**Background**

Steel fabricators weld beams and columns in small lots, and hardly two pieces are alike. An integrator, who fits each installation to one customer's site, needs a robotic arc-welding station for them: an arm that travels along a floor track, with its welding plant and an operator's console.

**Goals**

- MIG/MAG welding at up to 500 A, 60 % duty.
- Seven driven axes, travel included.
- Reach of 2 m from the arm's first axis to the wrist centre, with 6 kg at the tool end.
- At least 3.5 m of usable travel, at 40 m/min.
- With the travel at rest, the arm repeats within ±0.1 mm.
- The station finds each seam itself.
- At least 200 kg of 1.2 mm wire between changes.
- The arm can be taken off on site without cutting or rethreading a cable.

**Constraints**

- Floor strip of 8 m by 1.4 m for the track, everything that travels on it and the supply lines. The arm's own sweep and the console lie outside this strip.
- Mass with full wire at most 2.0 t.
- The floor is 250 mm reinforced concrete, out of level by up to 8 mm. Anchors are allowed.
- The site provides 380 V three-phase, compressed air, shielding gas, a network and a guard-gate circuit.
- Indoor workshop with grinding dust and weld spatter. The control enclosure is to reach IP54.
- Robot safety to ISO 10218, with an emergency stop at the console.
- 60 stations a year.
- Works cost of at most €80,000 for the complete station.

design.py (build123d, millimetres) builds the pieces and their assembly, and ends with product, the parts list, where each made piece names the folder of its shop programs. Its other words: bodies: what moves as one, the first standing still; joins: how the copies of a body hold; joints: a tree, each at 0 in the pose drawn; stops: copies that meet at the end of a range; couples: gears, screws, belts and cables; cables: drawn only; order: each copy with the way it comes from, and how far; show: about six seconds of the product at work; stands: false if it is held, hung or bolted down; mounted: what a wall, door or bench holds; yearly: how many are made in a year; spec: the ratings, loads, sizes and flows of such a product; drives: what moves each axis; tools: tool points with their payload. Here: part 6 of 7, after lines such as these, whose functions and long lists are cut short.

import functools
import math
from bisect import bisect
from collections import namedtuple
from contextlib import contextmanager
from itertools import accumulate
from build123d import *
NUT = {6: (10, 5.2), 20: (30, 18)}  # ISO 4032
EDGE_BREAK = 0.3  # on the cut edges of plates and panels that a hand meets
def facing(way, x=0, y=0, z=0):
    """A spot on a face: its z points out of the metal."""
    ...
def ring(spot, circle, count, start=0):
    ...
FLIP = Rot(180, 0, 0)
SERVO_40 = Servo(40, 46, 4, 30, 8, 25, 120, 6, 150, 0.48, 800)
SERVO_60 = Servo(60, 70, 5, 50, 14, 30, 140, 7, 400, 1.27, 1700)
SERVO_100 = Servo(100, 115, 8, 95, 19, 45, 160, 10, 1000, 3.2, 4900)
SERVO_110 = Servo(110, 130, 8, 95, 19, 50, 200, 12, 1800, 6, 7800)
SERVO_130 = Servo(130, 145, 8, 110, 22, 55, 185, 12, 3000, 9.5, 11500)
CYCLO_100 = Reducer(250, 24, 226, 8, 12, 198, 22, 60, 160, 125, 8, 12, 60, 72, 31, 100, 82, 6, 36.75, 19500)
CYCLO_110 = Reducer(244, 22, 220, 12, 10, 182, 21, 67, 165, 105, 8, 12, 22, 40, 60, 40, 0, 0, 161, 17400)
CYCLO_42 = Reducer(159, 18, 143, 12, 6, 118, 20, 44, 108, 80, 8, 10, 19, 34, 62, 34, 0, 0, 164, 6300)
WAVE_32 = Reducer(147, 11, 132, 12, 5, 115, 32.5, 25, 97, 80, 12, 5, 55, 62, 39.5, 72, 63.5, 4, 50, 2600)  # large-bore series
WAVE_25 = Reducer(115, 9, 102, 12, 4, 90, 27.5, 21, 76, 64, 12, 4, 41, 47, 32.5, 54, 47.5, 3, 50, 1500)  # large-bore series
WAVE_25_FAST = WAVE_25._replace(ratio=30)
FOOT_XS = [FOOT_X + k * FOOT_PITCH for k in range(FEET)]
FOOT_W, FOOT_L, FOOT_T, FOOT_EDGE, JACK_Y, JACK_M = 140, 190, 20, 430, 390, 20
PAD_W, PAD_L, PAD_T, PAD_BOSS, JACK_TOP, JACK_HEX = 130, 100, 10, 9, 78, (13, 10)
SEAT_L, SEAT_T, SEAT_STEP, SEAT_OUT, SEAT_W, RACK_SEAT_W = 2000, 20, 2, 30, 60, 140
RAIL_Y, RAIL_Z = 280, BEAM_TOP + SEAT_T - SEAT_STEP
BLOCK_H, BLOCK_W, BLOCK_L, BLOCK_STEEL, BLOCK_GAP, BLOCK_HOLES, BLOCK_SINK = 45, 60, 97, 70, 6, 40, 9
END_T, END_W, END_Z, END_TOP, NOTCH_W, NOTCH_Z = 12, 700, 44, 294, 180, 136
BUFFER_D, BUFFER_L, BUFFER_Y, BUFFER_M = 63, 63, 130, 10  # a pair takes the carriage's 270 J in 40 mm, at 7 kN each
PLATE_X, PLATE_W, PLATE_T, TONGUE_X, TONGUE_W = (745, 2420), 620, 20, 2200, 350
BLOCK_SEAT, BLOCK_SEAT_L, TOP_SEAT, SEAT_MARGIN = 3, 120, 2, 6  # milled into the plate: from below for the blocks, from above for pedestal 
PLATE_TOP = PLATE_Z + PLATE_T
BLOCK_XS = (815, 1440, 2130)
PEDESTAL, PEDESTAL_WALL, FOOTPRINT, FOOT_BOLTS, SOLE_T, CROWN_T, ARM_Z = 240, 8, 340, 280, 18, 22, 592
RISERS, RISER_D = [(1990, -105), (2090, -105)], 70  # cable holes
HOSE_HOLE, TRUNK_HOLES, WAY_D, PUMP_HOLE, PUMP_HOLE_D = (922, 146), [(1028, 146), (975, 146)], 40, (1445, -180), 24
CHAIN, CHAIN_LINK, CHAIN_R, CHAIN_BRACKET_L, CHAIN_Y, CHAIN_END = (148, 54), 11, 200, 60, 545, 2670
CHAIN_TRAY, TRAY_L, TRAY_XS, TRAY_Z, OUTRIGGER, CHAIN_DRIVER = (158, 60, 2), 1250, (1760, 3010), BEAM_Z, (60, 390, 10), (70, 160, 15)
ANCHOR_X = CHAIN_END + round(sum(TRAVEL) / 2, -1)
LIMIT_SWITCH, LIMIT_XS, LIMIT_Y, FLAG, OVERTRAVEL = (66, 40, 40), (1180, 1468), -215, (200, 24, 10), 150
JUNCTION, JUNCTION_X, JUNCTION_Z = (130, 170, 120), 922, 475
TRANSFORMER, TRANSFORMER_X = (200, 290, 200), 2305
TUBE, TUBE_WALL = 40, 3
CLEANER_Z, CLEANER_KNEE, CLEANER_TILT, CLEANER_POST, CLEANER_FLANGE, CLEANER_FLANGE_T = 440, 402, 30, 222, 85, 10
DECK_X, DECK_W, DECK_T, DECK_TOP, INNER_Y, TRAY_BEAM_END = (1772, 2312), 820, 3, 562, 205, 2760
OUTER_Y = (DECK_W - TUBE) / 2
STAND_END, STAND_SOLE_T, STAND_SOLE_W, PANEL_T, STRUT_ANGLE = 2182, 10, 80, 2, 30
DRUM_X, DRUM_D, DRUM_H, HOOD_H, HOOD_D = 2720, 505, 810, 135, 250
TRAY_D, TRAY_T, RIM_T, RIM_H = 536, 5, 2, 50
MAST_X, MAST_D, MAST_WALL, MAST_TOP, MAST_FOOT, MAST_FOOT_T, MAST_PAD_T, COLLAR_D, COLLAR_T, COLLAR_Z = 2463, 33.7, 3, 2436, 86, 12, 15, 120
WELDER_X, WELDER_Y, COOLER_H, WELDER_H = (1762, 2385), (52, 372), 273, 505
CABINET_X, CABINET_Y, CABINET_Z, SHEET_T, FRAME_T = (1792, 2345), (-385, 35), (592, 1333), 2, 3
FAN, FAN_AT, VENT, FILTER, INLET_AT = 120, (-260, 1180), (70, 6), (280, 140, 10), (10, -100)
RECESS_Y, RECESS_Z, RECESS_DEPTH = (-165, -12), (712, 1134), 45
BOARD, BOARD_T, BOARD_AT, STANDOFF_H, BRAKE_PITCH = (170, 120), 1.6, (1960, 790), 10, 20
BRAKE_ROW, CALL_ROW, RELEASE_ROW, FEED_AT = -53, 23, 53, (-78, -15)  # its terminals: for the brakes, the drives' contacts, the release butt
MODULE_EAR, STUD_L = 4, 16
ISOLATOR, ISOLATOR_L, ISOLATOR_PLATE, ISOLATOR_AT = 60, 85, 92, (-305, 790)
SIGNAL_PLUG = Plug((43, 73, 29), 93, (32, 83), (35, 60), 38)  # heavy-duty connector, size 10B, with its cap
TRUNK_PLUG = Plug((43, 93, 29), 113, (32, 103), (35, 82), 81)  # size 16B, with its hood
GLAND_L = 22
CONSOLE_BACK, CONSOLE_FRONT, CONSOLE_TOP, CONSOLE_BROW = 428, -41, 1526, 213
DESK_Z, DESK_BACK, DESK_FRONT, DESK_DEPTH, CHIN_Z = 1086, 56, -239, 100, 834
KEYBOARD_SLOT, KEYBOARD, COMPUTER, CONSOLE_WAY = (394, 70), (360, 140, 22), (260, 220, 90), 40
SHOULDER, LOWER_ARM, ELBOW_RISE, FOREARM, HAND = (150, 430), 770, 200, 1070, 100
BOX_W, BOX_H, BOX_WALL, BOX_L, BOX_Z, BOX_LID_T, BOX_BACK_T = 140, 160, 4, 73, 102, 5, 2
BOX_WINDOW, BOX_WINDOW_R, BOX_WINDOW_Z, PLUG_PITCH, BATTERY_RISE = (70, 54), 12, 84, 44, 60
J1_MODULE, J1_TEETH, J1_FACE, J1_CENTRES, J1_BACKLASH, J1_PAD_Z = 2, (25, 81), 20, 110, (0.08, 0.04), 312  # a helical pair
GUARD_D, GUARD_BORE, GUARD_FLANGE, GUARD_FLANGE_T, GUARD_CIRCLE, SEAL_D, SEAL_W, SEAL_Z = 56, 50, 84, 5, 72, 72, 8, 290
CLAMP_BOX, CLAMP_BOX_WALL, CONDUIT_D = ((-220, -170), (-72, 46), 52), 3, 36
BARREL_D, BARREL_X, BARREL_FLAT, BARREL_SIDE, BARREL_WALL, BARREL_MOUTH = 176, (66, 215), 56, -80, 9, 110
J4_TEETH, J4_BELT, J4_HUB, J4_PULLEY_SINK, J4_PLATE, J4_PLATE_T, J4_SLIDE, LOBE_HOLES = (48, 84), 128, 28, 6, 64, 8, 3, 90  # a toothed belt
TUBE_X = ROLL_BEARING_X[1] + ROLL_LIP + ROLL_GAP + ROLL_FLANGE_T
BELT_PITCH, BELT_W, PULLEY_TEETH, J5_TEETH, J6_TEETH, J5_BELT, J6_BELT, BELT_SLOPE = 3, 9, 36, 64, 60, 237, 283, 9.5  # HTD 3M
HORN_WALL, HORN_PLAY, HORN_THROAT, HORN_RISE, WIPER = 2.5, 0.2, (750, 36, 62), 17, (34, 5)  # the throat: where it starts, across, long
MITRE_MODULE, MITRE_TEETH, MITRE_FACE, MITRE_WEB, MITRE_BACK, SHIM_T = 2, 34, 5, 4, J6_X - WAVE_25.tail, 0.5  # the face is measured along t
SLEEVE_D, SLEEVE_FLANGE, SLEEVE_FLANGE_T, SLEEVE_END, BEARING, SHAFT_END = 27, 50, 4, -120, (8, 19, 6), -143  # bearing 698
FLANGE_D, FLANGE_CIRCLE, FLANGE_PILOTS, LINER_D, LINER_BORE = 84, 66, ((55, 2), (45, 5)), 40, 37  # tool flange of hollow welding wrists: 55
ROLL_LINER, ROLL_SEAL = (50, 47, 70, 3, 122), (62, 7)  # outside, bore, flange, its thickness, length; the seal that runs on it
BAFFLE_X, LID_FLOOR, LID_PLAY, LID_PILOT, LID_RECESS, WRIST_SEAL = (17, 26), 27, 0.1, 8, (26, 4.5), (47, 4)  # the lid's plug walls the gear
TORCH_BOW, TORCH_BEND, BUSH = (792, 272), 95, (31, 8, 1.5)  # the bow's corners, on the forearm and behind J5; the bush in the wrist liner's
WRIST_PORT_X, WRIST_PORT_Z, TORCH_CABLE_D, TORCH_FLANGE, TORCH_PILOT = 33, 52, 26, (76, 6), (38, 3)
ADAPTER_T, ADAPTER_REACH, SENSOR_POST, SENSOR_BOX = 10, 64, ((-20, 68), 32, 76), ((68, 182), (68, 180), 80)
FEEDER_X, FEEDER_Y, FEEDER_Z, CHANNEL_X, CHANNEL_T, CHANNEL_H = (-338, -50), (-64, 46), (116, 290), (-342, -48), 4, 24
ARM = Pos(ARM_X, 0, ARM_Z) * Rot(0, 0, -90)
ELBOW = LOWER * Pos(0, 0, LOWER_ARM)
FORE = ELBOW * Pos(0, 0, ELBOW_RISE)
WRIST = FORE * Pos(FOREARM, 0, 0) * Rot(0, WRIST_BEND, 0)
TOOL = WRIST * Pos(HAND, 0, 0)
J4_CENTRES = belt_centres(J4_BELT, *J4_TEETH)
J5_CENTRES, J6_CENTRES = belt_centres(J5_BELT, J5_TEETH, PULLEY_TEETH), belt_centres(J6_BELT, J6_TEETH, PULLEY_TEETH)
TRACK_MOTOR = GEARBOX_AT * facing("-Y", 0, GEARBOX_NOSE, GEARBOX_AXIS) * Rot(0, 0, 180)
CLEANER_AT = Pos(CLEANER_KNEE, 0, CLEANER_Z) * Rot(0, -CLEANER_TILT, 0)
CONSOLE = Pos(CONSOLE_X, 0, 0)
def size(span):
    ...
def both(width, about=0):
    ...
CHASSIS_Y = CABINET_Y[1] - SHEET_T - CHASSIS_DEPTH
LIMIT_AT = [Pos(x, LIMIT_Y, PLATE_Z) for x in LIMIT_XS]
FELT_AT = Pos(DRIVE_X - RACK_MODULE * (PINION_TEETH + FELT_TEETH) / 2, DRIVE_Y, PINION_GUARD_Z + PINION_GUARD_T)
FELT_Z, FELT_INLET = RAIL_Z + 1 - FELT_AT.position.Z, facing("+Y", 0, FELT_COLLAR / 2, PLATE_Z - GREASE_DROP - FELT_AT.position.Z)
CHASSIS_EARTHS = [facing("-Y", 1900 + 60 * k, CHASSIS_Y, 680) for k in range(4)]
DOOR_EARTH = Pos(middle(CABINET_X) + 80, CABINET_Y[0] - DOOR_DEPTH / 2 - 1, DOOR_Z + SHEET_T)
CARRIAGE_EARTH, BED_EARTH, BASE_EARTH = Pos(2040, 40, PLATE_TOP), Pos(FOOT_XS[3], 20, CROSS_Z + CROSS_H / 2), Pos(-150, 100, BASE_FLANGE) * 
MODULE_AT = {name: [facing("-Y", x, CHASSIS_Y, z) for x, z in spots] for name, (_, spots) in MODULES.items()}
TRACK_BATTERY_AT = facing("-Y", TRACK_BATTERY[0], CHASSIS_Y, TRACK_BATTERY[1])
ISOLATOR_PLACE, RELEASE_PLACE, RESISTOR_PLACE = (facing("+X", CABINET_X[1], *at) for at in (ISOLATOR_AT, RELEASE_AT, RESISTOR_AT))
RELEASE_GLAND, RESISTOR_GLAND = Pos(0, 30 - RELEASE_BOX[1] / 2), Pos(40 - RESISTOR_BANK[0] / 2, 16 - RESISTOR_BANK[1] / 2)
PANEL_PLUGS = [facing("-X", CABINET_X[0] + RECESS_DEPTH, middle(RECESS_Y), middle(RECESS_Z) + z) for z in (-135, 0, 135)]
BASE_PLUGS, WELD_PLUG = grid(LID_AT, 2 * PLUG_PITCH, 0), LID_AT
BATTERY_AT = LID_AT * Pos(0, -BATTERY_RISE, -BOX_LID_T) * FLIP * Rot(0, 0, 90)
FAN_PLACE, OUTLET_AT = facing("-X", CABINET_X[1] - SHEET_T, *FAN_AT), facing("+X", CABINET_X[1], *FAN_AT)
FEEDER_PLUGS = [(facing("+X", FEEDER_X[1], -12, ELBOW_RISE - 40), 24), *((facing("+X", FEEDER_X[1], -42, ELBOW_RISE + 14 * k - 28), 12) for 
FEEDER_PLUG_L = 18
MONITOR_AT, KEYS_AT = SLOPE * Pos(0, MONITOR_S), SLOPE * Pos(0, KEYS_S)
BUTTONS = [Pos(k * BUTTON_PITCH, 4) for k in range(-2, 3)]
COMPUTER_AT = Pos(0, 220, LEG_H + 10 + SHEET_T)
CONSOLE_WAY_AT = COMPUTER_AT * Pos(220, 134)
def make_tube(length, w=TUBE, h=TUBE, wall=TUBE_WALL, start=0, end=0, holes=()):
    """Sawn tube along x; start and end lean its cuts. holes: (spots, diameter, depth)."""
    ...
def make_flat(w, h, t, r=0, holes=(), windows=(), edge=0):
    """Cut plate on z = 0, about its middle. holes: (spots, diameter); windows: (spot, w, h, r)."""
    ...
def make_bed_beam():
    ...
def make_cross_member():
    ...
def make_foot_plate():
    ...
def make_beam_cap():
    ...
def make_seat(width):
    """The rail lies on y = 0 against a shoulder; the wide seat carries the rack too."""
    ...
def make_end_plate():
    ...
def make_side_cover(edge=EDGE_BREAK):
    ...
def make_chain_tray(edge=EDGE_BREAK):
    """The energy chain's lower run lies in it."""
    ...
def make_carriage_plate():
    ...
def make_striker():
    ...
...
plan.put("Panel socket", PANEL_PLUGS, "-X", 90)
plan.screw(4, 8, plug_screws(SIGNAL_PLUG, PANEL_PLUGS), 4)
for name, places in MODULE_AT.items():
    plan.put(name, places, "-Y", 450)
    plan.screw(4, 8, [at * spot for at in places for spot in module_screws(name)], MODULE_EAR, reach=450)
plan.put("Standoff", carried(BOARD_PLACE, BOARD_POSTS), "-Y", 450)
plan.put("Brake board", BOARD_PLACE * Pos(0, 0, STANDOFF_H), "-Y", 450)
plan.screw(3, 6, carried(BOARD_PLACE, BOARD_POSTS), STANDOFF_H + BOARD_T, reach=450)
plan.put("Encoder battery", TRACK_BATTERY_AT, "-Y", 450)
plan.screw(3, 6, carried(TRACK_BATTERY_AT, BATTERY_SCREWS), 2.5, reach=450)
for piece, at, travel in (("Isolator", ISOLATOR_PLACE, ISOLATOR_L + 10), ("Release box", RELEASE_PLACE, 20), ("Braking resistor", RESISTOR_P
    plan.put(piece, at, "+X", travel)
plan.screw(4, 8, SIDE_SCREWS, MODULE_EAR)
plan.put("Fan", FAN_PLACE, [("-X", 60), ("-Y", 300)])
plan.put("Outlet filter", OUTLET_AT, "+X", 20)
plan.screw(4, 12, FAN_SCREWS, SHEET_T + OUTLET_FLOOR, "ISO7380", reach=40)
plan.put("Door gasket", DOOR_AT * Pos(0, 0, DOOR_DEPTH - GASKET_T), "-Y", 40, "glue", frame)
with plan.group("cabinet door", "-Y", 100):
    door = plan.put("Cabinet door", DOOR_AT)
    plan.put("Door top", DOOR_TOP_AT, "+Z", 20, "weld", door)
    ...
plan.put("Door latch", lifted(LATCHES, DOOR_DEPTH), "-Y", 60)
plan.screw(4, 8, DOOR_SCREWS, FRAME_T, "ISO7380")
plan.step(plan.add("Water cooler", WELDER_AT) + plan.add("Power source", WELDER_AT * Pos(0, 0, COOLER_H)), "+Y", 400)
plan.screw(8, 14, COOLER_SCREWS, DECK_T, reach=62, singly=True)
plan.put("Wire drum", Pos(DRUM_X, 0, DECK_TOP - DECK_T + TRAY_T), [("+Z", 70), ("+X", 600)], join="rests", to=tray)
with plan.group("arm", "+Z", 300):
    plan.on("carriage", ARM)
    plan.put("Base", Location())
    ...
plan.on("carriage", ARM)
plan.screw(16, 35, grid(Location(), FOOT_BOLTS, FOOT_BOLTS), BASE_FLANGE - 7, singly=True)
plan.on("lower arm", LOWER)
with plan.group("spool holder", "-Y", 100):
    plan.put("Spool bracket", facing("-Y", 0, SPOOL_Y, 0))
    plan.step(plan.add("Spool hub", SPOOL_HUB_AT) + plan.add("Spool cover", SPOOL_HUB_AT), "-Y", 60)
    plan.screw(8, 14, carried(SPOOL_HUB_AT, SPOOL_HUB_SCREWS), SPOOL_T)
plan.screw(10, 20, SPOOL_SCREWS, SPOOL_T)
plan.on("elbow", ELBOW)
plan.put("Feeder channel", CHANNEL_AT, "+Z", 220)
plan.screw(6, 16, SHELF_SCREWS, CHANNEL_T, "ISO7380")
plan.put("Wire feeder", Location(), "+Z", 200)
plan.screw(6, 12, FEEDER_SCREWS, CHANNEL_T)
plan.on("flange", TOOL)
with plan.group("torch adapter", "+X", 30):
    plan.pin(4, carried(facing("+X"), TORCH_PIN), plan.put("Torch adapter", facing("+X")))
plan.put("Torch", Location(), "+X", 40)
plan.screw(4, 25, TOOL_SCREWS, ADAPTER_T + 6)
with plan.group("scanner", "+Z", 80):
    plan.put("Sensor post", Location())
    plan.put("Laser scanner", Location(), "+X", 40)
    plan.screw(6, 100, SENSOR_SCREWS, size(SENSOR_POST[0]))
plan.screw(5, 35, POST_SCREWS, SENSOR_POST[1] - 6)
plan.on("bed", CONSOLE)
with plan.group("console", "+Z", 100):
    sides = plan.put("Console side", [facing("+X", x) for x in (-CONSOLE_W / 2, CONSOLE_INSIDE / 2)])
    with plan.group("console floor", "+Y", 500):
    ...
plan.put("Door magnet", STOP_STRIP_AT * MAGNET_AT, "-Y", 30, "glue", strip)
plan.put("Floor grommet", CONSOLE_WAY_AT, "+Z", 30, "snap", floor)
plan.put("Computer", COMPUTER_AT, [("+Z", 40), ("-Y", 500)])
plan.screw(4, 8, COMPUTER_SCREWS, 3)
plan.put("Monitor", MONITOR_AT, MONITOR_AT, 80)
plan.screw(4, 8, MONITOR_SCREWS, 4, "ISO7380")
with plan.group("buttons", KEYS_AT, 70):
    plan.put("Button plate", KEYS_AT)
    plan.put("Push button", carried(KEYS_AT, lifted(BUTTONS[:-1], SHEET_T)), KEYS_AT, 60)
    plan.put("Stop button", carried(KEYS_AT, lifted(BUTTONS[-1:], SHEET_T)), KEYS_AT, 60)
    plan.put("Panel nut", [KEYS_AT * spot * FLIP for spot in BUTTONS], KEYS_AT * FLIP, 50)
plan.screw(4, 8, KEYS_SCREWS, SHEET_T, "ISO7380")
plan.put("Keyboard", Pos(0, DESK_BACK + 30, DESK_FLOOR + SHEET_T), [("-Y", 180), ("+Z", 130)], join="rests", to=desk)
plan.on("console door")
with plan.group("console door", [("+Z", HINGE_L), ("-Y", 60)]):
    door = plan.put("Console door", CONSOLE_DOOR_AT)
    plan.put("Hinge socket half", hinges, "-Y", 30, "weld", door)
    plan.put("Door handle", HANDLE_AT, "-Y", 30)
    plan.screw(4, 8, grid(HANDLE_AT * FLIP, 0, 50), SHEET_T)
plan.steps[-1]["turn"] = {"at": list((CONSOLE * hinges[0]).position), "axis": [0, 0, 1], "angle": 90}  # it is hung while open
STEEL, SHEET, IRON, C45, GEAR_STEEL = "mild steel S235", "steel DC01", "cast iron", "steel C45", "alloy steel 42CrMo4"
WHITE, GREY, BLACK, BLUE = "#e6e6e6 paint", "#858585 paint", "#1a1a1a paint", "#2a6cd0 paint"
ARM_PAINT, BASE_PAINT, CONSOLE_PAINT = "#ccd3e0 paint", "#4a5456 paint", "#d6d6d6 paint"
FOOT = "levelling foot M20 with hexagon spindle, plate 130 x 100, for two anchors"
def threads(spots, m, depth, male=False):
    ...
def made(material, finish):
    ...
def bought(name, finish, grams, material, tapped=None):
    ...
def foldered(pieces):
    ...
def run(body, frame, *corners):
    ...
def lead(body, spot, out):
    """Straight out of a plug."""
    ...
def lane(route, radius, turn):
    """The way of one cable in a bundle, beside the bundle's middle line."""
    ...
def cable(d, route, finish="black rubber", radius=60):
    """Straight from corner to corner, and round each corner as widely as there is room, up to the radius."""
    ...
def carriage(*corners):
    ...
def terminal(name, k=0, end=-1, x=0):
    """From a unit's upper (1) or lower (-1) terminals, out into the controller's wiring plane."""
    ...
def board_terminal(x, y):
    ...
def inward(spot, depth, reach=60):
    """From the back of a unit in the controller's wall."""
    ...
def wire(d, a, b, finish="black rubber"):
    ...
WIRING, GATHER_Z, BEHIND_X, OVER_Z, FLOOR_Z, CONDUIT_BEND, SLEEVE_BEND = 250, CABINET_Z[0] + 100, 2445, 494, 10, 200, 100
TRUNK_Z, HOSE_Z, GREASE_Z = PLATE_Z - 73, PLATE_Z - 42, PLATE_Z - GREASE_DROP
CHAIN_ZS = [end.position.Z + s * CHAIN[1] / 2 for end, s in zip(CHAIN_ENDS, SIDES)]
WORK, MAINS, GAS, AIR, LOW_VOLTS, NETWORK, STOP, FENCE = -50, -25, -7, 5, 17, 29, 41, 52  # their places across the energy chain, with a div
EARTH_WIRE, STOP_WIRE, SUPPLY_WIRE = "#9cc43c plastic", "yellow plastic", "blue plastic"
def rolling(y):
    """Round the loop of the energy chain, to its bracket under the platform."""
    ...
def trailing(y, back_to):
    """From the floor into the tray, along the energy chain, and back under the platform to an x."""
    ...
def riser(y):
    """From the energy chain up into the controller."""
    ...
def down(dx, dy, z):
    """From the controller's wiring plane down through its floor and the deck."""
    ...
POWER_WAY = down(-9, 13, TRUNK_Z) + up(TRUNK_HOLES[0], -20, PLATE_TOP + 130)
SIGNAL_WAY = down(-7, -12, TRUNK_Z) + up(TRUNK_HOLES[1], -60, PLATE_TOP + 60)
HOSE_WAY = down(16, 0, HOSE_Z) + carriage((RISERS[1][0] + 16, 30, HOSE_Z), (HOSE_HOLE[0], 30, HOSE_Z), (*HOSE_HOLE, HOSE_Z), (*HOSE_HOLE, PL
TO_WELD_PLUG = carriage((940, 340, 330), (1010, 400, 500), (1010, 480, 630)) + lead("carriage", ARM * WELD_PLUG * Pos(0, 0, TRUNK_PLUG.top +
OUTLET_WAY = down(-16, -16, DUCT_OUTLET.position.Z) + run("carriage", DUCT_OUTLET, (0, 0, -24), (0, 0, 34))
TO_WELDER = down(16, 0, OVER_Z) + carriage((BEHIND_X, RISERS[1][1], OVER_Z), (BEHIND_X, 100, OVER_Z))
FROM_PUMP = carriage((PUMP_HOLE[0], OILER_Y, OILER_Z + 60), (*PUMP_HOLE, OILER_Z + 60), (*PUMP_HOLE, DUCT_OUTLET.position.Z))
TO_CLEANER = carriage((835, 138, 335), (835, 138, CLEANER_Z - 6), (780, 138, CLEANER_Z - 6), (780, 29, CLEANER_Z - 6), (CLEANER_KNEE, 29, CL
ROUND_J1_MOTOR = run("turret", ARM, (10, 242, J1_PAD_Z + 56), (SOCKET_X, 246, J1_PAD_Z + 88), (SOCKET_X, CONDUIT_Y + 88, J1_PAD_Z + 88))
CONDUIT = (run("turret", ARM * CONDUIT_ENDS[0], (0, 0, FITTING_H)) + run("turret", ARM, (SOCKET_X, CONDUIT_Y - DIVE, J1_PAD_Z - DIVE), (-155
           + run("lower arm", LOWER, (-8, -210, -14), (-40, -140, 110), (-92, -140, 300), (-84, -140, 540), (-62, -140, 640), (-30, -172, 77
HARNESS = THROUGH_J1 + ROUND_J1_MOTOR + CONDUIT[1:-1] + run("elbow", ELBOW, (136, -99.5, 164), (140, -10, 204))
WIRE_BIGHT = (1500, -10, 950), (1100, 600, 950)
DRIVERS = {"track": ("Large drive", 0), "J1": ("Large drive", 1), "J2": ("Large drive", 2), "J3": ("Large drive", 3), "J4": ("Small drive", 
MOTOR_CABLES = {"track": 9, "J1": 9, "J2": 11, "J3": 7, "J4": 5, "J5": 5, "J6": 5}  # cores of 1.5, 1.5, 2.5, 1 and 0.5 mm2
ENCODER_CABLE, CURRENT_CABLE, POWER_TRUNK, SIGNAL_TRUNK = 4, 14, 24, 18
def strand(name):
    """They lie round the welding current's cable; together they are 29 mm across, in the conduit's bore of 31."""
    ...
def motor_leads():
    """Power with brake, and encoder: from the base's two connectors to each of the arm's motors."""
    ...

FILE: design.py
def controller_wiring():
    """Mains, 220 V, 24 V and bus inside the controller."""
    feed, onward = (inward(ISOLATOR_PLACE * Pos(0, y), ISOLATOR_L, reach) for y, reach in ((-15, 150), (15, 110)))
    yield cable(20, riser(MAINS) + carriage((riser(MAINS)[-1][1].X, *tuple(feed[1][1])[1:])) + feed[:1], radius=65)
    yield wire(13, onward + carriage((onward[1][1].X, -190, onward[1][1].Z)), run("carriage", MODULE_AT["Main breaker"][0] * Pos(0, -26), (0, 0, 78), (0, 0, 195)))
    yield wire(13, terminal("Main breaker", end=1, x=8), terminal("Welder contactor", end=1))
    yield wire(10, terminal("Main breaker", end=1, x=-12), terminal("Transformer breaker", end=1))
    yield wire(10, terminal("Transformer breaker"), terminal("Mains filter", end=1))
    for unit, turn in ((terminal("Mains filter"), 0), (terminal("Drive breaker"), 180)):
        way = lane(down(16, 0, PLATE_TOP + 70) + carriage((TRANSFORMER_X - TRANSFORMER[0] / 2, RISERS[1][1], PLATE_TOP + 70)), 7, turn)
        yield cable(12, unit + carriage((way[1][1].X, CHASSIS_Y - WIRING, GATHER_Z - 24)) + carriage((way[1][1].X, way[1][1].Y, GATHER_Z - 24)) + way[2:], radius=40)
    yield wire(12, terminal("Drive breaker", end=1, x=8), terminal("Contactor"))
    yield wire(12, terminal("Contactor", 0, 1, -4), terminal("Contactor", 1, x=4))
    yield wire(7, terminal("Drive breaker", end=1, x=-12), terminal("Control breaker", end=1))
    yield wire(7, terminal("Control breaker"), terminal("Power supply", x=14))
    yield wire(7, terminal("Contactor", 1, 1, 12), terminal("Wrist breaker", end=1))
    for k, (name, n) in enumerate(DRIVERS.values()):
        if name == "Large drive":
            yield wire(10, terminal("Contactor", 1, 1, 5 * k - 12), terminal(name, n, 1, -8))
            gland = inward(ring(RESISTOR_PLACE * RESISTOR_GLAND, 13, 4)[n], 8, 52)
            yield wire(7, terminal(name, n, 1, 24), gland + carriage((gland[1][1].X, CHASSIS_Y - WIRING, gland[1][1].Z)))
        else:
            yield wire(7, terminal("Wrist breaker", x=8 * n - 8), terminal(name, n, 1, -8))
        yield wire(4, terminal("Motion controller", 0, 1, 12 * k - 40), terminal(name, n, 1, 4), "green plastic")
    for x, unit in ((-14, terminal("Motion controller")), (-4, terminal("Safety relay", x=-14))):
        yield wire(4, terminal("Power supply", x=x), unit, SUPPLY_WIRE)
    yield cable(3, terminal("Power supply", end=1) + lead("carriage", FAN_PLACE * Pos(FAN / 2 - 4, 22 - FAN / 2, 38), 32)[::-1])
    yield wire(3, run("carriage", TRACK_BATTERY_AT, (0, 0, 32), (0, 0, WIRING)), terminal("Large drive", 0, x=-14))


def stop_wiring():
    """The safety relay's inputs and outputs, and the brakes' supply."""
    relay = lambda x: terminal("Safety relay", 0, 1, x)
    pendant, network, helper = (inward(plug, 14, 28) + carriage((plug.position.X + 42, CHASSIS_Y - WIRING, plug.position.Z)) for plug in PANEL_PLUGS)
    yield wire(6, pendant, terminal("Motion controller", x=-50))
    yield wire(6, network, terminal("Motion controller", x=-10))
    for x, socket in ((-9, pendant), (-4, helper)):
        yield wire(5, socket, terminal("Safety relay", x=x), STOP_WIRE)
    yield cable(6, riser(FENCE) + terminal("Safety relay", x=14)[::-1], STOP_WIRE)
    yield wire(4, relay(-16), terminal("Motion controller", 0, 1, 52), STOP_WIRE)
    for x, unit in ((8, terminal("Contactor", 0, 1, -14)), (12, terminal("Contactor", 1, 1, -16)), (16, terminal("Welder contactor", end=1, x=-18))):  # coil and mirror contact
        yield wire(4, relay(x), unit, STOP_WIRE)
    yield wire(4, terminal("Power supply", x=6), terminal("Contactor", 0, x=14), SUPPLY_WIRE)
    yield wire(4, terminal("Contactor", 0, 1, 14), terminal("Contactor", 1, x=-14), SUPPLY_WIRE)
    yield wire(4, terminal("Contactor", 1, 1, 16), board_terminal(*FEED_AT), SUPPLY_WIRE)
    *buttons, key_in, key_watch = (inward(spot, 8, 50) for spot in ring(RELEASE_PLACE * RELEASE_GLAND, 14, len(DRIVERS) + 2))
    yield wire(4, terminal("Power supply", x=22), key_in, SUPPLY_WIRE)
    yield wire(4, key_watch, terminal("Safety relay", x=5), STOP_WIRE)
    thermal = inward(RESISTOR_PLACE * RESISTOR_GLAND, 8, 30)  # the four resistors' thermal switches, in series
    yield wire(4, thermal + carriage((thermal[1][1].X, CHASSIS_Y - WIRING, thermal[1][1].Z)), terminal("Safety relay", x=11), STOP_WIRE)
    for k, ((name, n), button) in enumerate(zip(DRIVERS.values(), buttons)):
        yield wire(3, relay(3 * k - 13), terminal(name, n, 1), STOP_WIRE)
        for contact, row in ((terminal(name, n, x=12), CALL_ROW), (button, RELEASE_ROW)):
            yield wire(3, contact, board_terminal(BRAKE_PITCH * (k - 3), row), "grey plastic")


def earth_wires():
    """From the mains cable's earth core to the chassis, and from there to door, carriage and arm; the bed has its own."""
    crimp = lambda body, stud: lead(body, stud * RING_WIRE, 22)
    feed, door_, plate_, arm = (crimp("carriage", stud) + run("carriage", stud, (42, 0, 50)) for stud in CHASSIS_EARTHS)
    yield cable(5, riser(MAINS) + feed[::-1], EARTH_WIRE)
    for route in (door_ + run("carriage", DOOR_EARTH, (42, 0, 70)) + crimp("carriage", DOOR_EARTH)[::-1],
                  plate_ + down(6, 26, PLATE_TOP + 60)[1:] + carriage((RISERS[1][0], 40, PLATE_TOP + 40)) + crimp("carriage", CARRIAGE_EARTH)[::-1],
                  arm + lane(POWER_WAY, 13, 180)[1:] + carriage((1038, 214, 450)) + crimp("carriage", ARM * BASE_EARTH)[::-1],
                  run("bed", Location(), (FOOT_XS[3] + 240, 760, FLOOR_Z), (FOOT_XS[3] + 240, 20, FLOOR_Z), (FOOT_XS[3] + 90, 20, BED_EARTH.position.Z + 4)) + crimp("bed", BED_EARTH * Pos(0, 0, 1))[::-1]):
        yield cable(5, route, EARTH_WIRE, 16)


def carriage_wiring():
    """The cables that leave the controller."""
    signals, power = (ARM * socket * Pos(0, 0, TRUNK_PLUG.top + GLAND_L) for socket in BASE_PLUGS)
    loop = run("carriage", signals, (0, 0, 0), (0, -4, 26), (0, 26, 90), (6, 6, 175), (130, 40, 185), (200, 60, 60), (176, 90, -110), (176, 340, -110))
    power_way, signal_way = lane(POWER_WAY, 3, 0), lane(SIGNAL_WAY, 6.5, 180)
    yield cable(SIGNAL_TRUNK, signal_way + loop[::-1], BASE_PAINT.replace("paint", "rubber"))
    yield cable(POWER_TRUNK, power_way + run("carriage", power, (130, 190, -40), (170, 0, 78), (0, 0, 78), (0, 0, 0)), BASE_PAINT.replace("paint", "rubber"), 75)
    for k, (joint, drive_) in enumerate(DRIVERS.items()):
        if joint == "track":
            power_lead, encoder_lead = (lane(SIGNAL_WAY, *place) + lead("carriage", TRACK_MOTOR * plug, 40)[::-1] for place, plug in zip(((10.8, 34), (12.7, -83)), servo_plugs(SERVO_110)))
        else:  # they run on in the two trunks
            power_lead, encoder_lead = (way[:1] + carriage(tuple(way[0][1] + Vector(0, 50))) for way in (power_way, signal_way))
        yield cable(MOTOR_CABLES[joint], terminal(*drive_) + power_lead, radius=40)
        yield cable(ENCODER_CABLE, terminal(*drive_, x=-14) + encoder_lead, radius=40)
        yield cable(4, board_terminal(BRAKE_PITCH * (k - 3), BRAKE_ROW) + power_lead[:2], "grey plastic", 20)  # its brake pair joins the power cable
    box = facing("-Z", JUNCTION_X + 40, PEDESTAL / 2 + 80, JUNCTION_Z - JUNCTION[1] / 2)
    yield cable(6, terminal("Motion controller", x=20) + lane(SIGNAL_WAY, 12.7, 83) + lead("carriage", box, 40)[::-1], radius=30)
    yield cable(4, terminal("Safety relay", 0, 1, -19) + lane(SIGNAL_WAY, 12.7, 83)[:2], STOP_WIRE, 20)  # the cleaner's supply runs on in that cable
    for out, turn, end in ((0, 0, ((0, 40, 60), (0, 40, CLEANER_POST - 80), (0, 40, CLEANER_POST))), (20, 90, ((0, 46, 76), (64, 46, 76), (64, 21, 76)))):  # to the cleaner, and to the dump valve
        yield cable(5, lead("carriage", box * Pos(-60 - out, 0), 50) + lane(TO_CLEANER, 5, turn)[:-1] + run("carriage", CLEANER_AT, *end), radius=16)
    yield cable(5, terminal("Motion controller", x=30) + lane(OUTLET_WAY, 4, 0) + FROM_PUMP[::-1], radius=18)
    for k, at in enumerate(LIMIT_AT):
        switch = at * facing("+X", LIMIT_SWITCH[0] / 2, 0, -LIMIT_SWITCH[2] / 2)
        beside = carriage((switch.position.X + 22, PUMP_HOLE[1], switch.position.Z - 10))
        yield cable(5, terminal("Large drive", 0, x=22 + 8 * k) + lane(OUTLET_WAY, 4, 120 + 120 * k) + beside + lead("carriage", switch, 22)[::-1], STOP_WIRE, 16)
    for d, unit, z, place, finish in ((18, terminal("Welder contactor"), 200, (3, 0), "black rubber"), (6, terminal("Motion controller", x=50), 300, (11, 140), "black rubber"), (5, terminal("Safety relay", 0, 1, 19), 340, (11, 220), STOP_WIRE)):
        way = lane(TO_WELDER + carriage((BEHIND_X, 100, DECK_TOP + COOLER_H + z)), *place)
        yield cable(d, unit + way + carriage((WELDER_X[1], *tuple(way[-1][1])[1:])), finish, 56)


def grease_lines():
    """From the pump to the six rail blocks and the felt pinion's axle; those of the far side cross behind the duct."""
    ends = [[(x + BLOCK_L / 2 + 40, s * RAIL_Y), (x + BLOCK_L / 2, s * RAIL_Y)] if k == 0 else [(x - BLOCK_L / 2 - 40, s * RAIL_Y), (x - BLOCK_L / 2, s * RAIL_Y)] for s in (-1, 1) for k, x in enumerate(BLOCK_XS)]
    for k, end in enumerate([*ends, [tuple((FELT_AT * FELT_INLET).position)[:2]]]):
        near, far, across = PUMP_HOLE[1] + 12 - 4 * k, RAIL_Y - 22 - 4 * k, BLOCK_XS[-1] + 20 + 5 * k
        corners = [(end[0][0], near)] if k < 3 else [(across, near), (across, far), (end[0][0], far)]
        yield cable(4, lane(FROM_PUMP[:2] + carriage((*PUMP_HOLE, GREASE_Z)), 8, 360 * k / 7) + carriage(*((x, y, GREASE_Z) for x, y in corners + end)), "white plastic", 15)


def welding_hoses():
    """Current, water, feeder control, gas and the scanner's lead: to the base's middle connector, from there with the harness to their plugs on the feeder, and on to the torch."""
    drop = carriage((RISERS[1][0] + 16, RISERS[1][1], PLATE_TOP + 100))

    def from_welder(y, height):
        return carriage((WELDER_X[1], y, DECK_TOP + height), (BEHIND_X, y, DECK_TOP + height), (BEHIND_X, y, OVER_Z), (RISERS[1][0] + 50, y, OVER_Z))

    outside, inside = HOSE_WAY[2:] + TO_WELD_PLUG, run("carriage", ARM * WELD_PLUG, (0, BOX_Z - BOX_WINDOW_Z, -14)) + HARNESS
    lines = (("current", CURRENT_CABLE, "red", from_welder(130, COOLER_H + 60), drop), ("water", 6, "blue", from_welder(145, 60), drop), ("feeder", 6, "black", from_welder(155, COOLER_H + 120), drop),
             ("gas", 6, "black", trailing(GAS, RISERS[1][0] + 50), drop), ("scanner", 4, "green", terminal("Motion controller", x=58), HOSE_WAY[:2]))
    for k, ((name, d, colour, source, way), (port, _)) in enumerate(zip(lines, FEEDER_PLUGS)):
        place, (x, y, z) = strand(name) if k else (0, 0), port.position
        yield cable(d, source + lane(way + outside, *place), f"{colour} rubber", 45)
        yield cable(d, lane(inside, *place) + run("elbow", ELBOW, (BARREL_X[0], -20 * (k > 0), ELBOW_RISE + (8 * k - 20 if k else -21)), (10, y, z), (x + FEEDER_PLUG_L, y, z)), f"{colour} rubber", 45)
    yield cable(6, from_welder(130, 100)[:2] + carriage((BEHIND_X, 130, DECK_TOP + 40)), "red rubber", 30)  # the water comes back in the current's cable
    yield cable(19, trailing(WORK, BEHIND_X + 200)[:-1] + carriage((BEHIND_X + 160, 60 - WORK, OVER_Z), (BEHIND_X + 10, 170, OVER_Z), (BEHIND_X + 10, 170, DECK_TOP + COOLER_H + 20), (WELDER_X[1], 170, DECK_TOP + COOLER_H + 20)))
    air = lane(SIGNAL_WAY, 10.8, -34)
    yield cable(8, trailing(AIR, RISERS[1][0] + 50) + carriage((air[2][1].X, air[2][1].Y, PLATE_TOP + 100)) + air[2:] + lane(TO_CLEANER, 4, 220)[:-1] + run("carriage", CLEANER_AT, (40, 62, 64), (40, 21, 64)), "black plastic", 26)
    yield cable(6, run("carriage", CLEANER_AT, (30, 14, 150), (30, 14, CLEANER_POST)), "black plastic")  # regulator to cleaner
    torch = run("elbow", FORE, (FEEDER_X[1] + 40, 0, 0), (BARREL_X[1] - 20, 0, 0)) + run("forearm", FORE, (TUBE_X + 30, 0, 0), (TORCH_BOW[0], 0, 0))
    yield cable(TORCH_CABLE_D, torch + run("wrist", WRIST, (-TORCH_BOW[1], 0, 0)) + run("flange", TOOL, (ADAPTER_T + 4, 0, 0)), radius=TORCH_BEND)
    yield cable(4, run("flange", TOOL, (50, 0, 16), (50, 0, SENSOR_BOX[1][1] - 55), (SENSOR_BOX[0][0] - 4, 0, SENSOR_BOX[1][1] - 55)), radius=16)
    # The wire's tube is 4.3 m long. It arches from the drum to the balancer's eye, and hangs from there in a bight, which the arm draws out
    hood = lead("carriage", Pos(DRUM_X, 0, DECK_TOP - DECK_T + TRAY_T + DRUM_H + HOOD_H), 450) + run("carriage", BALANCER_AT, (340, 0, -380), (-340, 0, -380))
    yield cable(8, hood + carriage(*WIRE_BIGHT) + lead("elbow", ELBOW * facing("-X", FEEDER_X[0] - 4, 0, ELBOW_RISE), 330)[::-1], "clear", 270)


def console_wiring():
    top, behind = COMPUTER_AT * Pos(0, COMPUTER[1] / 2, 40), CONSOLE_BACK - 40
    *keys, reset, stop = (KEYS_AT * spot * Pos(0, 0, SHEET_T - 40) for spot in BUTTONS)
    for x, panel in ((-60, MONITOR_AT * Pos(0, 0, -45)), (-30, facing("-Z", 0, DESK_BACK + 30 + KEYBOARD[1] / 2, DESK_FLOOR + 10) * Rot(-90, 0, 0)), *((20 * k, key) for k, key in enumerate(keys))):
        start = lead("bed", CONSOLE * panel * FLIP, 40)
        yield cable(5, start + run("bed", CONSOLE, (x, behind, start[1][1].Z), (x, behind, top.position.Z), (x, top.position.Y, top.position.Z)), radius=30)
    reset, stop = (lead("bed", CONSOLE * button * FLIP, 50) for button in (reset, stop))
    side = lambda y: run("bed", CONSOLE, (COMPUTER[0] / 2, y, top.position.Z), (COMPUTER[0] / 2 + 40, y, top.position.Z))
    for d, y, start, unit in ((6, STOP, stop, terminal("Safety relay", x=8)), (5, STOP, reset, terminal("Safety relay", x=2)),  # the reset button's pair runs in the stop cable
                              (8, NETWORK, side(260), terminal("Motion controller", x=10)), (6, LOW_VOLTS, side(220), terminal("Power supply", x=-24))):
        x, way, _ = (CONSOLE_WAY_AT * Pos(0.8 * (y - NETWORK), 0)).position
        floor_ = run("bed", CONSOLE, (x, way, start[-1][1].Z + 60), (x, way, FLOOR_Z), (x, 760 - y, FLOOR_Z))
        yield cable(d, start + floor_ + riser(y) + unit[::-1], "light grey plastic")


def cables():
    battery = lead("carriage", ARM * BATTERY_AT * Pos(0, 0, 32), 30) + lead("carriage", ARM * BASE_PLUGS[0] * Pos(10, 0, -14) * FLIP, 48)[::-1]
    links = [cable(CHAIN_LINK, run("bed", Location(), (ANCHOR_X, CHAIN_Y + y, CHAIN_ZS[0])) + rolling(y), "black plastic") for y in both(CHAIN[0] - CHAIN_LINK)]
    sleeve = cable(32, run("turret", ARM, (2, 48, J1_PAD_Z + 49.6)) + ROUND_J1_MOTOR + CONDUIT[:1], "black fabric")  # it keeps spatter off the harness
    return [cable(CONDUIT_D, CONDUIT), sleeve, *links, *motor_leads(), cable(3, battery, radius=15), *controller_wiring(), *stop_wiring(), *earth_wires(), *carriage_wiring(), *grease_lines(), *welding_hoses(), *console_wiring()]

def copies(name, piece):
    return [place * piece for place in plan.places[name]]


if __name__ == "__main__":
    assembly = Compound(children=[
        *copies("Bed beam", make_bed_beam()),  # Bed beam
        *copies("Cross member", make_cross_member()),  # Cross member
        *copies("Foot plate", make_foot_plate()),  # Foot plate
        *copies("Rack seat", make_seat(RACK_SEAT_W)),  # Rack seat
        *copies("Beam cap", make_beam_cap()),  # Beam cap
        *copies("Rail seat", make_seat(SEAT_W)),  # Rail seat
        *copies("Outrigger", make_flat(*OUTRIGGER, 5, edge=EDGE_BREAK)),  # Outrigger
        *copies("Chain tray", make_chain_tray()),  # Chain tray
        *copies("Limit flag", make_flat(*FLAG, 3)),  # Limit flag
        *copies("Weld stud", make_weld_stud()),  # Weld stud
        *copies("Ring terminal", make_ring_lug()),  # Ring terminal
        *copies("Locking nut", make_locking_nut(6)),  # Locking nut
        *copies("Chain bracket", make_chain_bracket()),  # Chain bracket
        *copies("Levelling foot", make_levelling_foot()),  # Levelling foot
        *copies("Jack screw", make_jack_screw()),  # Jack screw
        *copies("Lock nut", make_nut(JACK_M, *NUT[JACK_M])),  # Lock nut
        *copies("Rail", make_rail()),  # Rail
        *copies("Cap screw M8x25", make_screw("ISO4762", 8, 25)),  # Cap screw M8x25
        *copies("Rack", make_rack()),  # Rack
        *copies("Cap screw M6x30", make_screw("ISO4762", 6, 30)),  # Cap screw M6x30
        *copies("Rail block", make_rail_block()),  # Rail block
        *copies("Carriage plate", make_carriage_plate()),  # Carriage plate
        *copies("Large dowel", make_pin(10)),  # Large dowel
        *copies("Plate bushing 40", make_edge_ring(WAY_D, PLATE_T - TOP_SEAT)),  # Plate bushing 40
        *copies("Plate bushing 70", make_edge_ring(RISER_D, PLATE_T)),  # Plate bushing 70
        *copies("Cap screw M6x12", make_screw("ISO4762", 6, 12)),  # Cap screw M6x12
        *copies("Limit switch", make_limit_switch()),  # Limit switch
        *copies("Striker", make_striker()),  # Striker
        *copies("Cap screw M10x80", make_screw("ISO4762", 10, 80)),  # Cap screw M10x80
        *copies("Pinion guard", make_pinion_guard()),  # Pinion guard
        *copies("Felt pinion axle", make_felt_axle()),  # Felt pinion axle
        *copies("Felt pinion", make_felt_pinion()),  # Felt pinion
        *copies("Large washer", make_washer()),  # Large washer
        *copies("Cap screw M6x16", make_screw("ISO4762", 6, 16)),  # Cap screw M6x16
        *copies("Cable duct", make_cable_duct()),  # Cable duct
        *copies("Floor grommet", make_edge_ring(CONSOLE_WAY, SHEET_T)),  # Floor grommet
        *copies("Cap screw M8x16", make_screw("ISO4762", 8, 16)),  # Cap screw M8x16
        *copies("Gearbox plate", make_gearbox_plate()),  # Gearbox plate
        *copies("Track gearbox case", make_gearbox_case()),  # Track gearbox case
        *copies("Track gearbox output", make_gearbox_output()),  # Track gearbox output
        *copies("Track gearbox input", make_gearbox_input()),  # Track gearbox input
        *copies("Cap screw M8x22", make_screw("ISO4762", 8, 22)),  # Cap screw M8x22
        *copies("Rack pinion", make_rack_pinion()),  # Rack pinion
        *copies("Cap screw M12x25", make_screw("ISO4762", 12, 25)),  # Cap screw M12x25
        *copies("Cap screw M10x30", make_screw("ISO4762", 10, 30)),  # Cap screw M10x30
        *copies("Servo 1800 W stator", make_stator(SERVO_110)),  # Servo 1800 W stator
        *copies("Servo 1800 W brake", make_brake(SERVO_110)),  # Servo 1800 W brake
        *copies("Servo 1800 W encoder", make_encoder(SERVO_110)),  # Servo 1800 W encoder
        *copies("Servo 1800 W rotor", make_rotor(SERVO_110)),  # Servo 1800 W rotor
        *copies("End plate", make_end_plate()),  # End plate
        *copies("Track buffer", make_buffer(BUFFER_D, BUFFER_L, BUFFER_M, END_T)),  # Track buffer
        *copies("Button screw M10x25", make_screw("ISO7380", 10, 25)),  # Button screw M10x25
        *copies("Side cover", make_side_cover()),  # Side cover
        *copies("Button screw M6x10", make_screw("ISO7380", 6, 10)),  # Button screw M6x10
        *copies("Hatch", make_hatch()),  # Hatch
        *copies("Button screw M6x12", make_screw("ISO7380", 6, 12)),  # Button screw M6x12
        *copies("Transformer", make_transformer()),  # Transformer
        *copies("Cap screw M8x20", make_screw("ISO4762", 8, 20)),  # Cap screw M8x20
        *copies("Oiler bracket", make_oiler_bracket()),  # Oiler bracket
        *copies("Lubricator", make_lubricator()),  # Lubricator
        *copies("Pedestal tube", make_pedestal_tube()),  # Pedestal tube
        *copies("Pedestal sole", make_pedestal_sole()),  # Pedestal sole
        *copies("Pedestal crown", make_pedestal_crown()),  # Pedestal crown
        *copies("Cap screw M12x35", make_screw("ISO4762", 12, 35)),  # Cap screw M12x35
        *copies("Junction box", make_junction_box()),  # Junction box
        *copies("Cleaner arm", make_tube(CLEANER_ARM_L, start=CLEANER_MITRE)),  # Cleaner arm
        *copies("Cleaner flange", make_cleaner_flange()),  # Cleaner flange
        *copies("Cleaner post", make_cleaner_post()),  # Cleaner post
        *copies("Air regulator", make_regulator()),  # Air regulator
        *copies("Torch cleaner", make_cleaner()),  # Torch cleaner
        *copies("Tray beam", make_tube(TRAY_BEAM_END - DECK_X[0])),  # Tray beam
        *copies("Long tie", make_tube(2 * INNER_Y - TUBE)),  # Long tie
        *copies("Short tie", make_tube(OUTER_Y - INNER_Y - TUBE)),  # Short tie
        *copies("Edge beam", make_tube(size(DECK_X))),  # Edge beam
        *copies("Stand post", make_tube(STAND_H)),  # Stand post
        *copies("Strut", make_tube(STRUT_L, start=STRUT_ANGLE, end=STRUT_ANGLE - 90)),  # Strut
        *copies("Stand sole", make_stand_sole()),  # Stand sole
        *copies("Stand panel", make_flat(STAND_END - DECK_X[0] - TUBE / 2, STAND_H - 2, PANEL_T, 2)),  # Stand panel
        *copies("Chain arm", make_tube(CHAIN_ARM_L)),  # Chain arm
        *copies("Chain driver", make_chain_driver()),  # Chain driver
        *copies("Deck", make_deck()),  # Deck
        *copies("Mast pad", make_mast_pad()),  # Mast pad
        *copies("Drum tray", make_drum_tray()),  # Drum tray
        *copies("Tray rim", make_disc(TRAY_D, RIM_H, TRAY_D - 2 * RIM_T, EDGE_BREAK)),  # Tray rim
        *copies("Cap screw M10x25", make_screw("ISO4762", 10, 25)),  # Cap screw M10x25
        *copies("Deck grommet", make_edge_ring(RISER_D, DECK_T)),  # Deck grommet
        *copies("Mast", make_disc(MAST_D, MAST_L, MAST_D - 2 * MAST_WALL)),  # Mast
        *copies("Mast collar", make_disc(COLLAR_D, COLLAR_T, MAST_D + 0.3)),  # Mast collar
        *copies("Mast foot", make_mast_foot()),  # Mast foot
        *copies("Boom", make_boom()),  # Boom
        *copies("Cable loop", make_loop()),  # Cable loop
        *copies("Spring balancer", make_balancer()),  # Spring balancer
        *copies("Cabinet shell", make_cabinet_shell()),  # Cabinet shell
        *copies("Clinch nut M4", make_clinch_nut(4)),  # Clinch nut M4
        *copies("Plug panel", make_plug_panel()),  # Plug panel
        *copies("Panel cap", make_channel_cap(PANEL_W, RECESS_DEPTH)),  # Panel cap
        *copies("Chassis", make_chassis()),  # Chassis
        *copies("Clinch stud", make_clinch_stud()),  # Clinch stud
        *copies("Cabinet floor", make_cabinet_floor()),  # Cabinet floor
        *copies("Skid", make_skid()),  # Skid
        *copies("Cabinet roof", make_flat(size(CABINET_X), size(CABINET_Y), SHEET_T, 4, edge=EDGE_BREAK)),  # Cabinet roof
        *copies("Cabinet frame", make_cabinet_frame()),  # Cabinet frame
        *copies("Clinch nut M6", make_clinch_nut(6)),  # Clinch nut M6
        *copies("Door ledge", make_door_ledge()),  # Door ledge
        *copies("Grommet 36", make_grommet(36)),  # Grommet 36
        *copies("Grommet 28", make_grommet(28)),  # Grommet 28
        *copies("Grommet 22", make_grommet(22)),  # Grommet 22
        *copies("Dust filter", make_flat(*FILTER, 6)),  # Dust filter
        *copies("Brush grommet", make_edge_ring(RISER_D, SHEET_T)),  # Brush grommet
        *copies("Panel socket", make_plug(SIGNAL_PLUG)),  # Panel socket
        *copies("Cap screw M4x8", make_screw("ISO4762", 4, 8)),  # Cap screw M4x8
        *copies("Large drive", make_module("Large drive")),  # Large drive
        *copies("Small drive", make_module("Small drive")),  # Small drive
        *copies("Motion controller", make_module("Motion controller")),  # Motion controller
        *copies("Power supply", make_module("Power supply")),  # Power supply
        *copies("Safety relay", make_module("Safety relay")),  # Safety relay
        *copies("Contactor", make_module("Contactor")),  # Contactor
        *copies("Welder contactor", make_module("Welder contactor")),  # Welder contactor
        *copies("Wrist breaker", make_module("Wrist breaker")),  # Wrist breaker
        *copies("Mains filter", make_module("Mains filter")),  # Mains filter
        *copies("Drive breaker", make_module("Drive breaker")),  # Drive breaker
        *copies("Transformer breaker", make_module("Transformer breaker")),  # Transformer breaker
        *copies("Control breaker", make_module("Control breaker")),  # Control breaker
        *copies("Main breaker", make_module("Main breaker")),  # Main breaker
        *copies("Standoff", make_standoff()),  # Standoff
        *copies("Brake board", make_brake_board()),  # Brake board
        *copies("Cap screw M3x6", make_screw("ISO4762", 3, 6)),  # Cap screw M3x6
        *copies("Encoder battery", make_battery()),  # Encoder battery
        *copies("Isolator", make_isolator()),  # Isolator
        *copies("Release box", make_release_box()),  # Release box
        *copies("Braking resistor", make_resistor_bank()),  # Braking resistor
        *copies("Fan", make_fan()),  # Fan
        *copies("Outlet filter", make_outlet_filter()),  # Outlet filter
        *copies("Button screw M4x12", make_screw("ISO7380", 4, 12)),  # Button screw M4x12
        *copies("Door gasket", make_door_gasket()),  # Door gasket
        *copies("Cabinet door", make_cabinet_door()),  # Cabinet door
        *copies("Door top", make_channel_cap(size(CABINET_X), DOOR_RIM, EDGE_BREAK)),  # Door top
        *copies("Door sill", make_door_sill()),  # Door sill
        *copies("Door rim", make_door_rim()),  # Door rim
        *copies("Door latch", make_latch()),  # Door latch
        *copies("Button screw M4x8", make_screw("ISO7380", 4, 8)),  # Button screw M4x8
        *copies("Water cooler", make_cooler()),  # Water cooler
        *copies("Power source", make_welder()),  # Power source
        *copies("Cap screw M8x14", make_screw("ISO4762", 8, 14)),  # Cap screw M8x14
        *copies("Wire drum", make_drum()),  # Wire drum
        *copies("Base", make_base()),  # Base
        *copies("Stop plate", make_stop_plate()),  # Stop plate
        *copies("Box back", make_box_back()),  # Box back
        *copies("Cable guard", make_cable_guard()),  # Cable guard
        *copies("Cap screw M4x12", make_screw("ISO4762", 4, 12)),  # Cap screw M4x12
        *copies("Harness clamp", make_harness_clamp()),  # Harness clamp
        *copies("J1 reducer case", make_reducer_case(CYCLO_100)),  # J1 reducer case
        *copies("J1 reducer output", make_reducer_output(CYCLO_100)),  # J1 reducer output
        *copies("J1 reducer input", make_reducer_input(CYCLO_100)),  # J1 reducer input
        *copies("J1 wheel", make_wheel()),  # J1 wheel
        *copies("Cap screw M6x20", make_screw("ISO4762", 6, 20)),  # Cap screw M6x20
        *copies("Turret", make_turret()),  # Turret
        *copies("Shaft seal", make_lip_seal(SEAL_D, SEAL_W, GUARD_D)),  # Shaft seal
        *copies("Cap screw M12x40", make_screw("ISO4762", 12, 40)),  # Cap screw M12x40
        *copies("Set screw M8x8", make_screw("ISO4026", 8, 8)),  # Set screw M8x8
        *copies("J1 pinion", make_pinion()),  # J1 pinion
        *copies("Set screw M5x8", make_screw("ISO4026", 5, 8)),  # Set screw M5x8
        *copies("Harness box", make_harness_box()),  # Harness box
        *copies("Conduit fitting", make_conduit_fitting()),  # Conduit fitting
        *copies("Cap screw M5x14", make_screw("ISO4762", 5, 14)),  # Cap screw M5x14
        *copies("J2 reducer case", make_reducer_case(CYCLO_110)),  # J2 reducer case
        *copies("J2 reducer output", make_reducer_output(CYCLO_110)),  # J2 reducer output
        *copies("J2 reducer input", make_reducer_input(CYCLO_110)),  # J2 reducer input
        *copies("Cap screw M10x40", make_screw("ISO4762", 10, 40)),  # Cap screw M10x40
        *copies("Servo 3000 W stator", make_stator(SERVO_130)),  # Servo 3000 W stator
        *copies("Servo 3000 W brake", make_brake(SERVO_130)),  # Servo 3000 W brake
        *copies("Servo 3000 W encoder", make_encoder(SERVO_130)),  # Servo 3000 W encoder
        *copies("Servo 3000 W rotor", make_rotor(SERVO_130)),  # Servo 3000 W rotor
        *copies("Lower arm", make_lower_arm()),  # Lower arm
        *copies("Elbow", make_elbow()),  # Elbow
        *copies("J3 reducer case", make_reducer_case(CYCLO_42)),  # J3 reducer case
        *copies("J3 reducer output", make_reducer_output(CYCLO_42)),  # J3 reducer output
        *copies("J3 reducer input", make_reducer_input(CYCLO_42)),  # J3 reducer input
        *copies("Servo 1000 W stator", make_stator(SERVO_100)),  # Servo 1000 W stator
        *copies("Servo 1000 W brake", make_brake(SERVO_100)),  # Servo 1000 W brake
        *copies("Servo 1000 W encoder", make_encoder(SERVO_100)),  # Servo 1000 W encoder
        *copies("Servo 1000 W rotor", make_rotor(SERVO_100)),  # Servo 1000 W rotor
        *copies("Dowel pin", make_pin(6)),  # Dowel pin
        *copies("Roll housing", make_roll_housing()),  # Roll housing
        *copies("J4 reducer case", make_reducer_case(WAVE_32)),  # J4 reducer case
        *copies("J4 reducer output", make_reducer_output(WAVE_32)),  # J4 reducer output
        *copies("J4 reducer input", make_reducer_input(WAVE_32)),  # J4 reducer input
        *copies("J4 pulley", make_roll_pulley()),  # J4 pulley
        *copies("Cap screw M4x16", make_screw("ISO4762", 4, 16)),  # Cap screw M4x16
        *copies("Cap screw M5x20", make_screw("ISO4762", 5, 20)),  # Cap screw M5x20
        *copies("Roll plate", make_roll_plate()),  # Roll plate
        *copies("Roll seal", make_lip_seal(*ROLL_SEAL, ROLL_LINER[0])),  # Roll seal
        *copies("J4 motor plate", make_roll_motor_plate()),  # J4 motor plate
        *copies("Servo 400 W stator", make_stator(SERVO_60)),  # Servo 400 W stator
        *copies("Servo 400 W brake", make_brake(SERVO_60)),  # Servo 400 W brake
        *copies("Servo 400 W encoder", make_encoder(SERVO_60)),  # Servo 400 W encoder
        *copies("Servo 400 W rotor", make_rotor(SERVO_60)),  # Servo 400 W rotor
        *copies("J4 motor pulley", make_pulley(J4_TEETH[0], SERVO_60, J4_HUB, J4_SET_SCREW)),  # J4 motor pulley
        *copies("Cap screw M5x25", make_screw("ISO4762", 5, 25)),  # Cap screw M5x25
        *copies("J4 belt", make_belt(J4_TEETH[1], J4_CENTRES, J4_TEETH[0])),  # J4 belt
        *copies("Cap screw M6x70", make_screw("ISO4762", 6, 70)),  # Cap screw M6x70
        *copies("Bearing spacer", make_bearing_spacer()),  # Bearing spacer
        *copies("Set screw M6x8", make_screw("ISO4026", 6, 8)),  # Set screw M6x8
        *copies("Cap screw M10x35", make_screw("ISO4762", 10, 35)),  # Cap screw M10x35
        *copies("Roll hub", make_roll_hub()),  # Roll hub
        *copies("Roller ring inner", make_roller_ring(False)),  # Roller ring inner
        *copies("Roller ring outer", make_roller_ring(True)),  # Roller ring outer
        *copies("Bearing housing", make_bearing_housing()),  # Bearing housing
        *copies("Cap screw M5x45", make_screw("ISO4762", 5, 45)),  # Cap screw M5x45
        *copies("Roll flange", make_roll_flange()),  # Roll flange
        *copies("Diamond pin", make_diamond_pin(4)),  # Diamond pin
        *copies("Cap screw M5x40", make_screw("ISO4762", 5, 40)),  # Cap screw M5x40
        *copies("Roll liner", make_roll_liner()),  # Roll liner
        *copies("Cap screw M4x10", make_screw("ISO4762", 4, 10)),  # Cap screw M4x10
        *copies("Cable clip", make_cable_clip()),  # Cable clip
        *copies("Fork", make_fork()),  # Fork
        *copies("Drain plug", make_drain_plug()),  # Drain plug
        *copies("Cable horn", make_cable_horn()),  # Cable horn
        *copies("Cable wiper", make_lip_seal(*WIPER, TORCH_CABLE_D)),  # Cable wiper
        *copies("Forearm tube", make_forearm_tube()),  # Forearm tube
        *copies("Cap screw M6x25", make_screw("ISO4762", 6, 25)),  # Cap screw M6x25
        *copies("Cap screw M6x22", make_screw("ISO4762", 6, 22)),  # Cap screw M6x22
        *copies("Wrist reducer case", make_reducer_case(WAVE_25)),  # Wrist reducer case
        *copies("Wrist reducer output", make_reducer_output(WAVE_25)),  # Wrist reducer output
        *copies("Wrist reducer input", make_reducer_input(WAVE_25)),  # Wrist reducer input
        *copies("Cap screw M4x20", make_screw("ISO4762", 4, 20)),  # Cap screw M4x20
        *copies("J5 pulley", make_hollow_pulley()),  # J5 pulley
        *copies("Cap screw M3x12", make_screw("ISO4762", 3, 12)),  # Cap screw M3x12
        *copies("Bearing sleeve", make_turned(sleeve_outline())),  # Bearing sleeve
        *copies("Wrist shaft", make_wrist_shaft()),  # Wrist shaft
        *copies("Bearing outer ring", make_bearing_ring(True)),  # Bearing outer ring
        *copies("Bearing inner ring", make_bearing_ring(False)),  # Bearing inner ring

        *copies("Wrist housing", make_wrist_housing()),  # Wrist housing
        *copies("Shim", make_disc(11, SHIM_T, BEARING[0] + 0.1)),  # Shim
        *copies("Mitre pinion", make_mitre_gear(False)),  # Mitre pinion
        *copies("Cap screw M3x10", make_screw("ISO4762", 3, 10)),  # Cap screw M3x10
        *copies("J6 reducer case", make_reducer_case(WAVE_25_FAST)),  # J6 reducer case
        *copies("J6 reducer output", make_reducer_output(WAVE_25_FAST)),  # J6 reducer output
        *copies("J6 reducer input", make_reducer_input(WAVE_25_FAST)),  # J6 reducer input
        *copies("Mitre wheel", make_mitre_gear(True)),  # Mitre wheel
        *copies("Cap screw M3x8", make_screw("ISO4762", 3, 8)),  # Cap screw M3x8
        *copies("Wrist lid", make_wrist_lid()),  # Wrist lid
        *copies("Wrist seal", make_lip_seal(*WRIST_SEAL, LINER_D)),  # Wrist seal
        *copies("Tool flange", make_tool_flange()),  # Tool flange
        *copies("Wrist liner", make_turned(WRIST_LINER_OUTLINE)),  # Wrist liner
        *copies("Cable bush", make_cable_bush()),  # Cable bush
        *copies("J6 pulley", make_pulley(J6_TEETH)),  # J6 pulley
        *copies("Set screw M4x5", make_screw("ISO4026", 4, 5)),  # Set screw M4x5
        *copies("Motor plate", make_motor_plate()),  # Motor plate
        *copies("Servo 150 W stator", make_stator(SERVO_40)),  # Servo 150 W stator
        *copies("Servo 150 W brake", make_brake(SERVO_40)),  # Servo 150 W brake
        *copies("Servo 150 W encoder", make_encoder(SERVO_40)),  # Servo 150 W encoder
        *copies("Servo 150 W rotor", make_rotor(SERVO_40)),  # Servo 150 W rotor
        *copies("Pulley", make_pulley(PULLEY_TEETH)),  # Pulley
        *copies("J5 belt", make_belt(J5_TEETH, J5_CENTRES)),  # J5 belt
        *copies("J6 belt", make_belt(J6_TEETH, J6_CENTRES)),  # J6 belt
        *copies("Fork cover", make_fork_cover()),  # Fork cover
        *copies("Elbow cover", make_elbow_cover()),  # Elbow cover
        *copies("Connector box", make_connector_box()),  # Connector box
        *copies("Connector lid", make_connector_lid()),  # Connector lid
        *copies("Trunk connector", make_plug(TRUNK_PLUG)),  # Trunk connector
        *copies("Welding connector", make_plug(TRUNK_PLUG)),  # Welding connector
        *copies("Cap screw M5x110", make_screw("ISO4762", 5, 110)),  # Cap screw M5x110
        *copies("Cap screw M16x35", make_screw("ISO4762", 16, 35)),  # Cap screw M16x35
        *copies("Spool bracket", make_spool_bracket()),  # Spool bracket
        *copies("Spool hub", make_spool_hub()),  # Spool hub
        *copies("Spool cover", make_spool_cover()),  # Spool cover
        *copies("Cap screw M10x20", make_screw("ISO4762", 10, 20)),  # Cap screw M10x20
        *copies("Feeder channel", make_feeder_channel()),  # Feeder channel
        *copies("Button screw M6x16", make_screw("ISO7380", 6, 16)),  # Button screw M6x16
        *copies("Wire feeder", make_feeder()),  # Wire feeder
        *copies("Torch adapter", make_torch_adapter()),  # Torch adapter
        *copies("Torch", make_torch()),  # Torch
        *copies("Cap screw M4x25", make_screw("ISO4762", 4, 25)),  # Cap screw M4x25
        *copies("Sensor post", make_sensor_post()),  # Sensor post
        *copies("Laser scanner", make_scanner()),  # Laser scanner
        *copies("Cap screw M6x100", make_screw("ISO4762", 6, 100)),  # Cap screw M6x100
        *copies("Cap screw M5x35", make_screw("ISO4762", 5, 35)),  # Cap screw M5x35
        *copies("Console side", make_console_side()),  # Console side
        *copies("Console floor", make_console_floor()),  # Console floor
        *copies("Console desk", make_flat(CONSOLE_INSIDE, size(DESK_Y), SHEET_T)),  # Console desk
        *copies("Console front", make_console_front()),  # Console front
        *copies("Door stop", make_flat(*STOP_STRIP, SHEET_T, 3, [([MAGNET_AT], MAGNET_D + 0.2)])),  # Door stop
        *copies("Console hood", make_console_hood()),  # Console hood
        *copies("Console back", make_console_back()),  # Console back
        *copies("Hinge pin half", make_hinge(True)),  # Hinge pin half
        *copies("Door magnet", make_turned([(0, 0), (MAGNET_D / 2, 0), (MAGNET_D / 2, MAGNET_T), (0, MAGNET_T)])),  # Door magnet
        *copies("Computer", make_computer()),  # Computer
        *copies("Monitor", make_monitor()),  # Monitor
        *copies("Button plate", make_button_plate()),  # Button plate
        *copies("Push button", make_button()),  # Push button
        *copies("Stop button", make_button()),  # Stop button
        *copies("Panel nut", make_nut(22, 27, 5)),  # Panel nut
        *copies("Keyboard", make_keyboard()),  # Keyboard
        *copies("Console door", make_console_door()),  # Console door
        *copies("Hinge socket half", make_hinge(False)),  # Hinge socket half
        *copies("Door handle", make_handle()),  # Door handle
    ])

product = {
    "name": "Seven-axis welding station on a floor track",
    "yearly": 60,
    "pieces": foldered({
        "Bed beam": made(STEEL, WHITE),
        "Cross member": made(STEEL, WHITE),
        "Foot plate": made(STEEL, WHITE),
        "Rack seat": made(STEEL, WHITE),
        "Beam cap": made(STEEL, WHITE),
        "Rail seat": made(STEEL, WHITE),
        "Outrigger": made(STEEL, WHITE),
        "Chain tray": made(SHEET, WHITE),
        "Limit flag": made(STEEL, WHITE),
        "Weld stud": bought("weld stud M6 x 16, ISO 13918 PT, steel 4.8, copper plated", "copper plated steel", 3, STEEL, threads([Pos(0, 0, STUD_L)], 6, STUD_L - 2, male=True)),
        "Ring terminal": bought("bare ring terminal 10 mm2, M6", "tin", 4, "copper, tinned"),
        "Locking nut": {"bought": "ISO7040 M6"},
        "Chain bracket": bought("energy chain 32 x 125, R 200, 2850 long, with dividers, and a bracket with tie comb at each end", "black plastic", 70, "PA6-GF30"),  # its links are among the cables
        "Levelling foot": bought(FOOT, WHITE, 1000, "steel"),
        "Jack screw": bought(FOOT, "blackened steel", 160, "steel", threads([Pos(0, 0, JACK_TOP - JACK_HEX[1])], JACK_M, JACK_TOP - JACK_HEX[1] - PAD_T - PAD_BOSS - 1, male=True)),
        "Lock nut": {"bought": "ISO4032 M20", "finish": "blackened steel"},
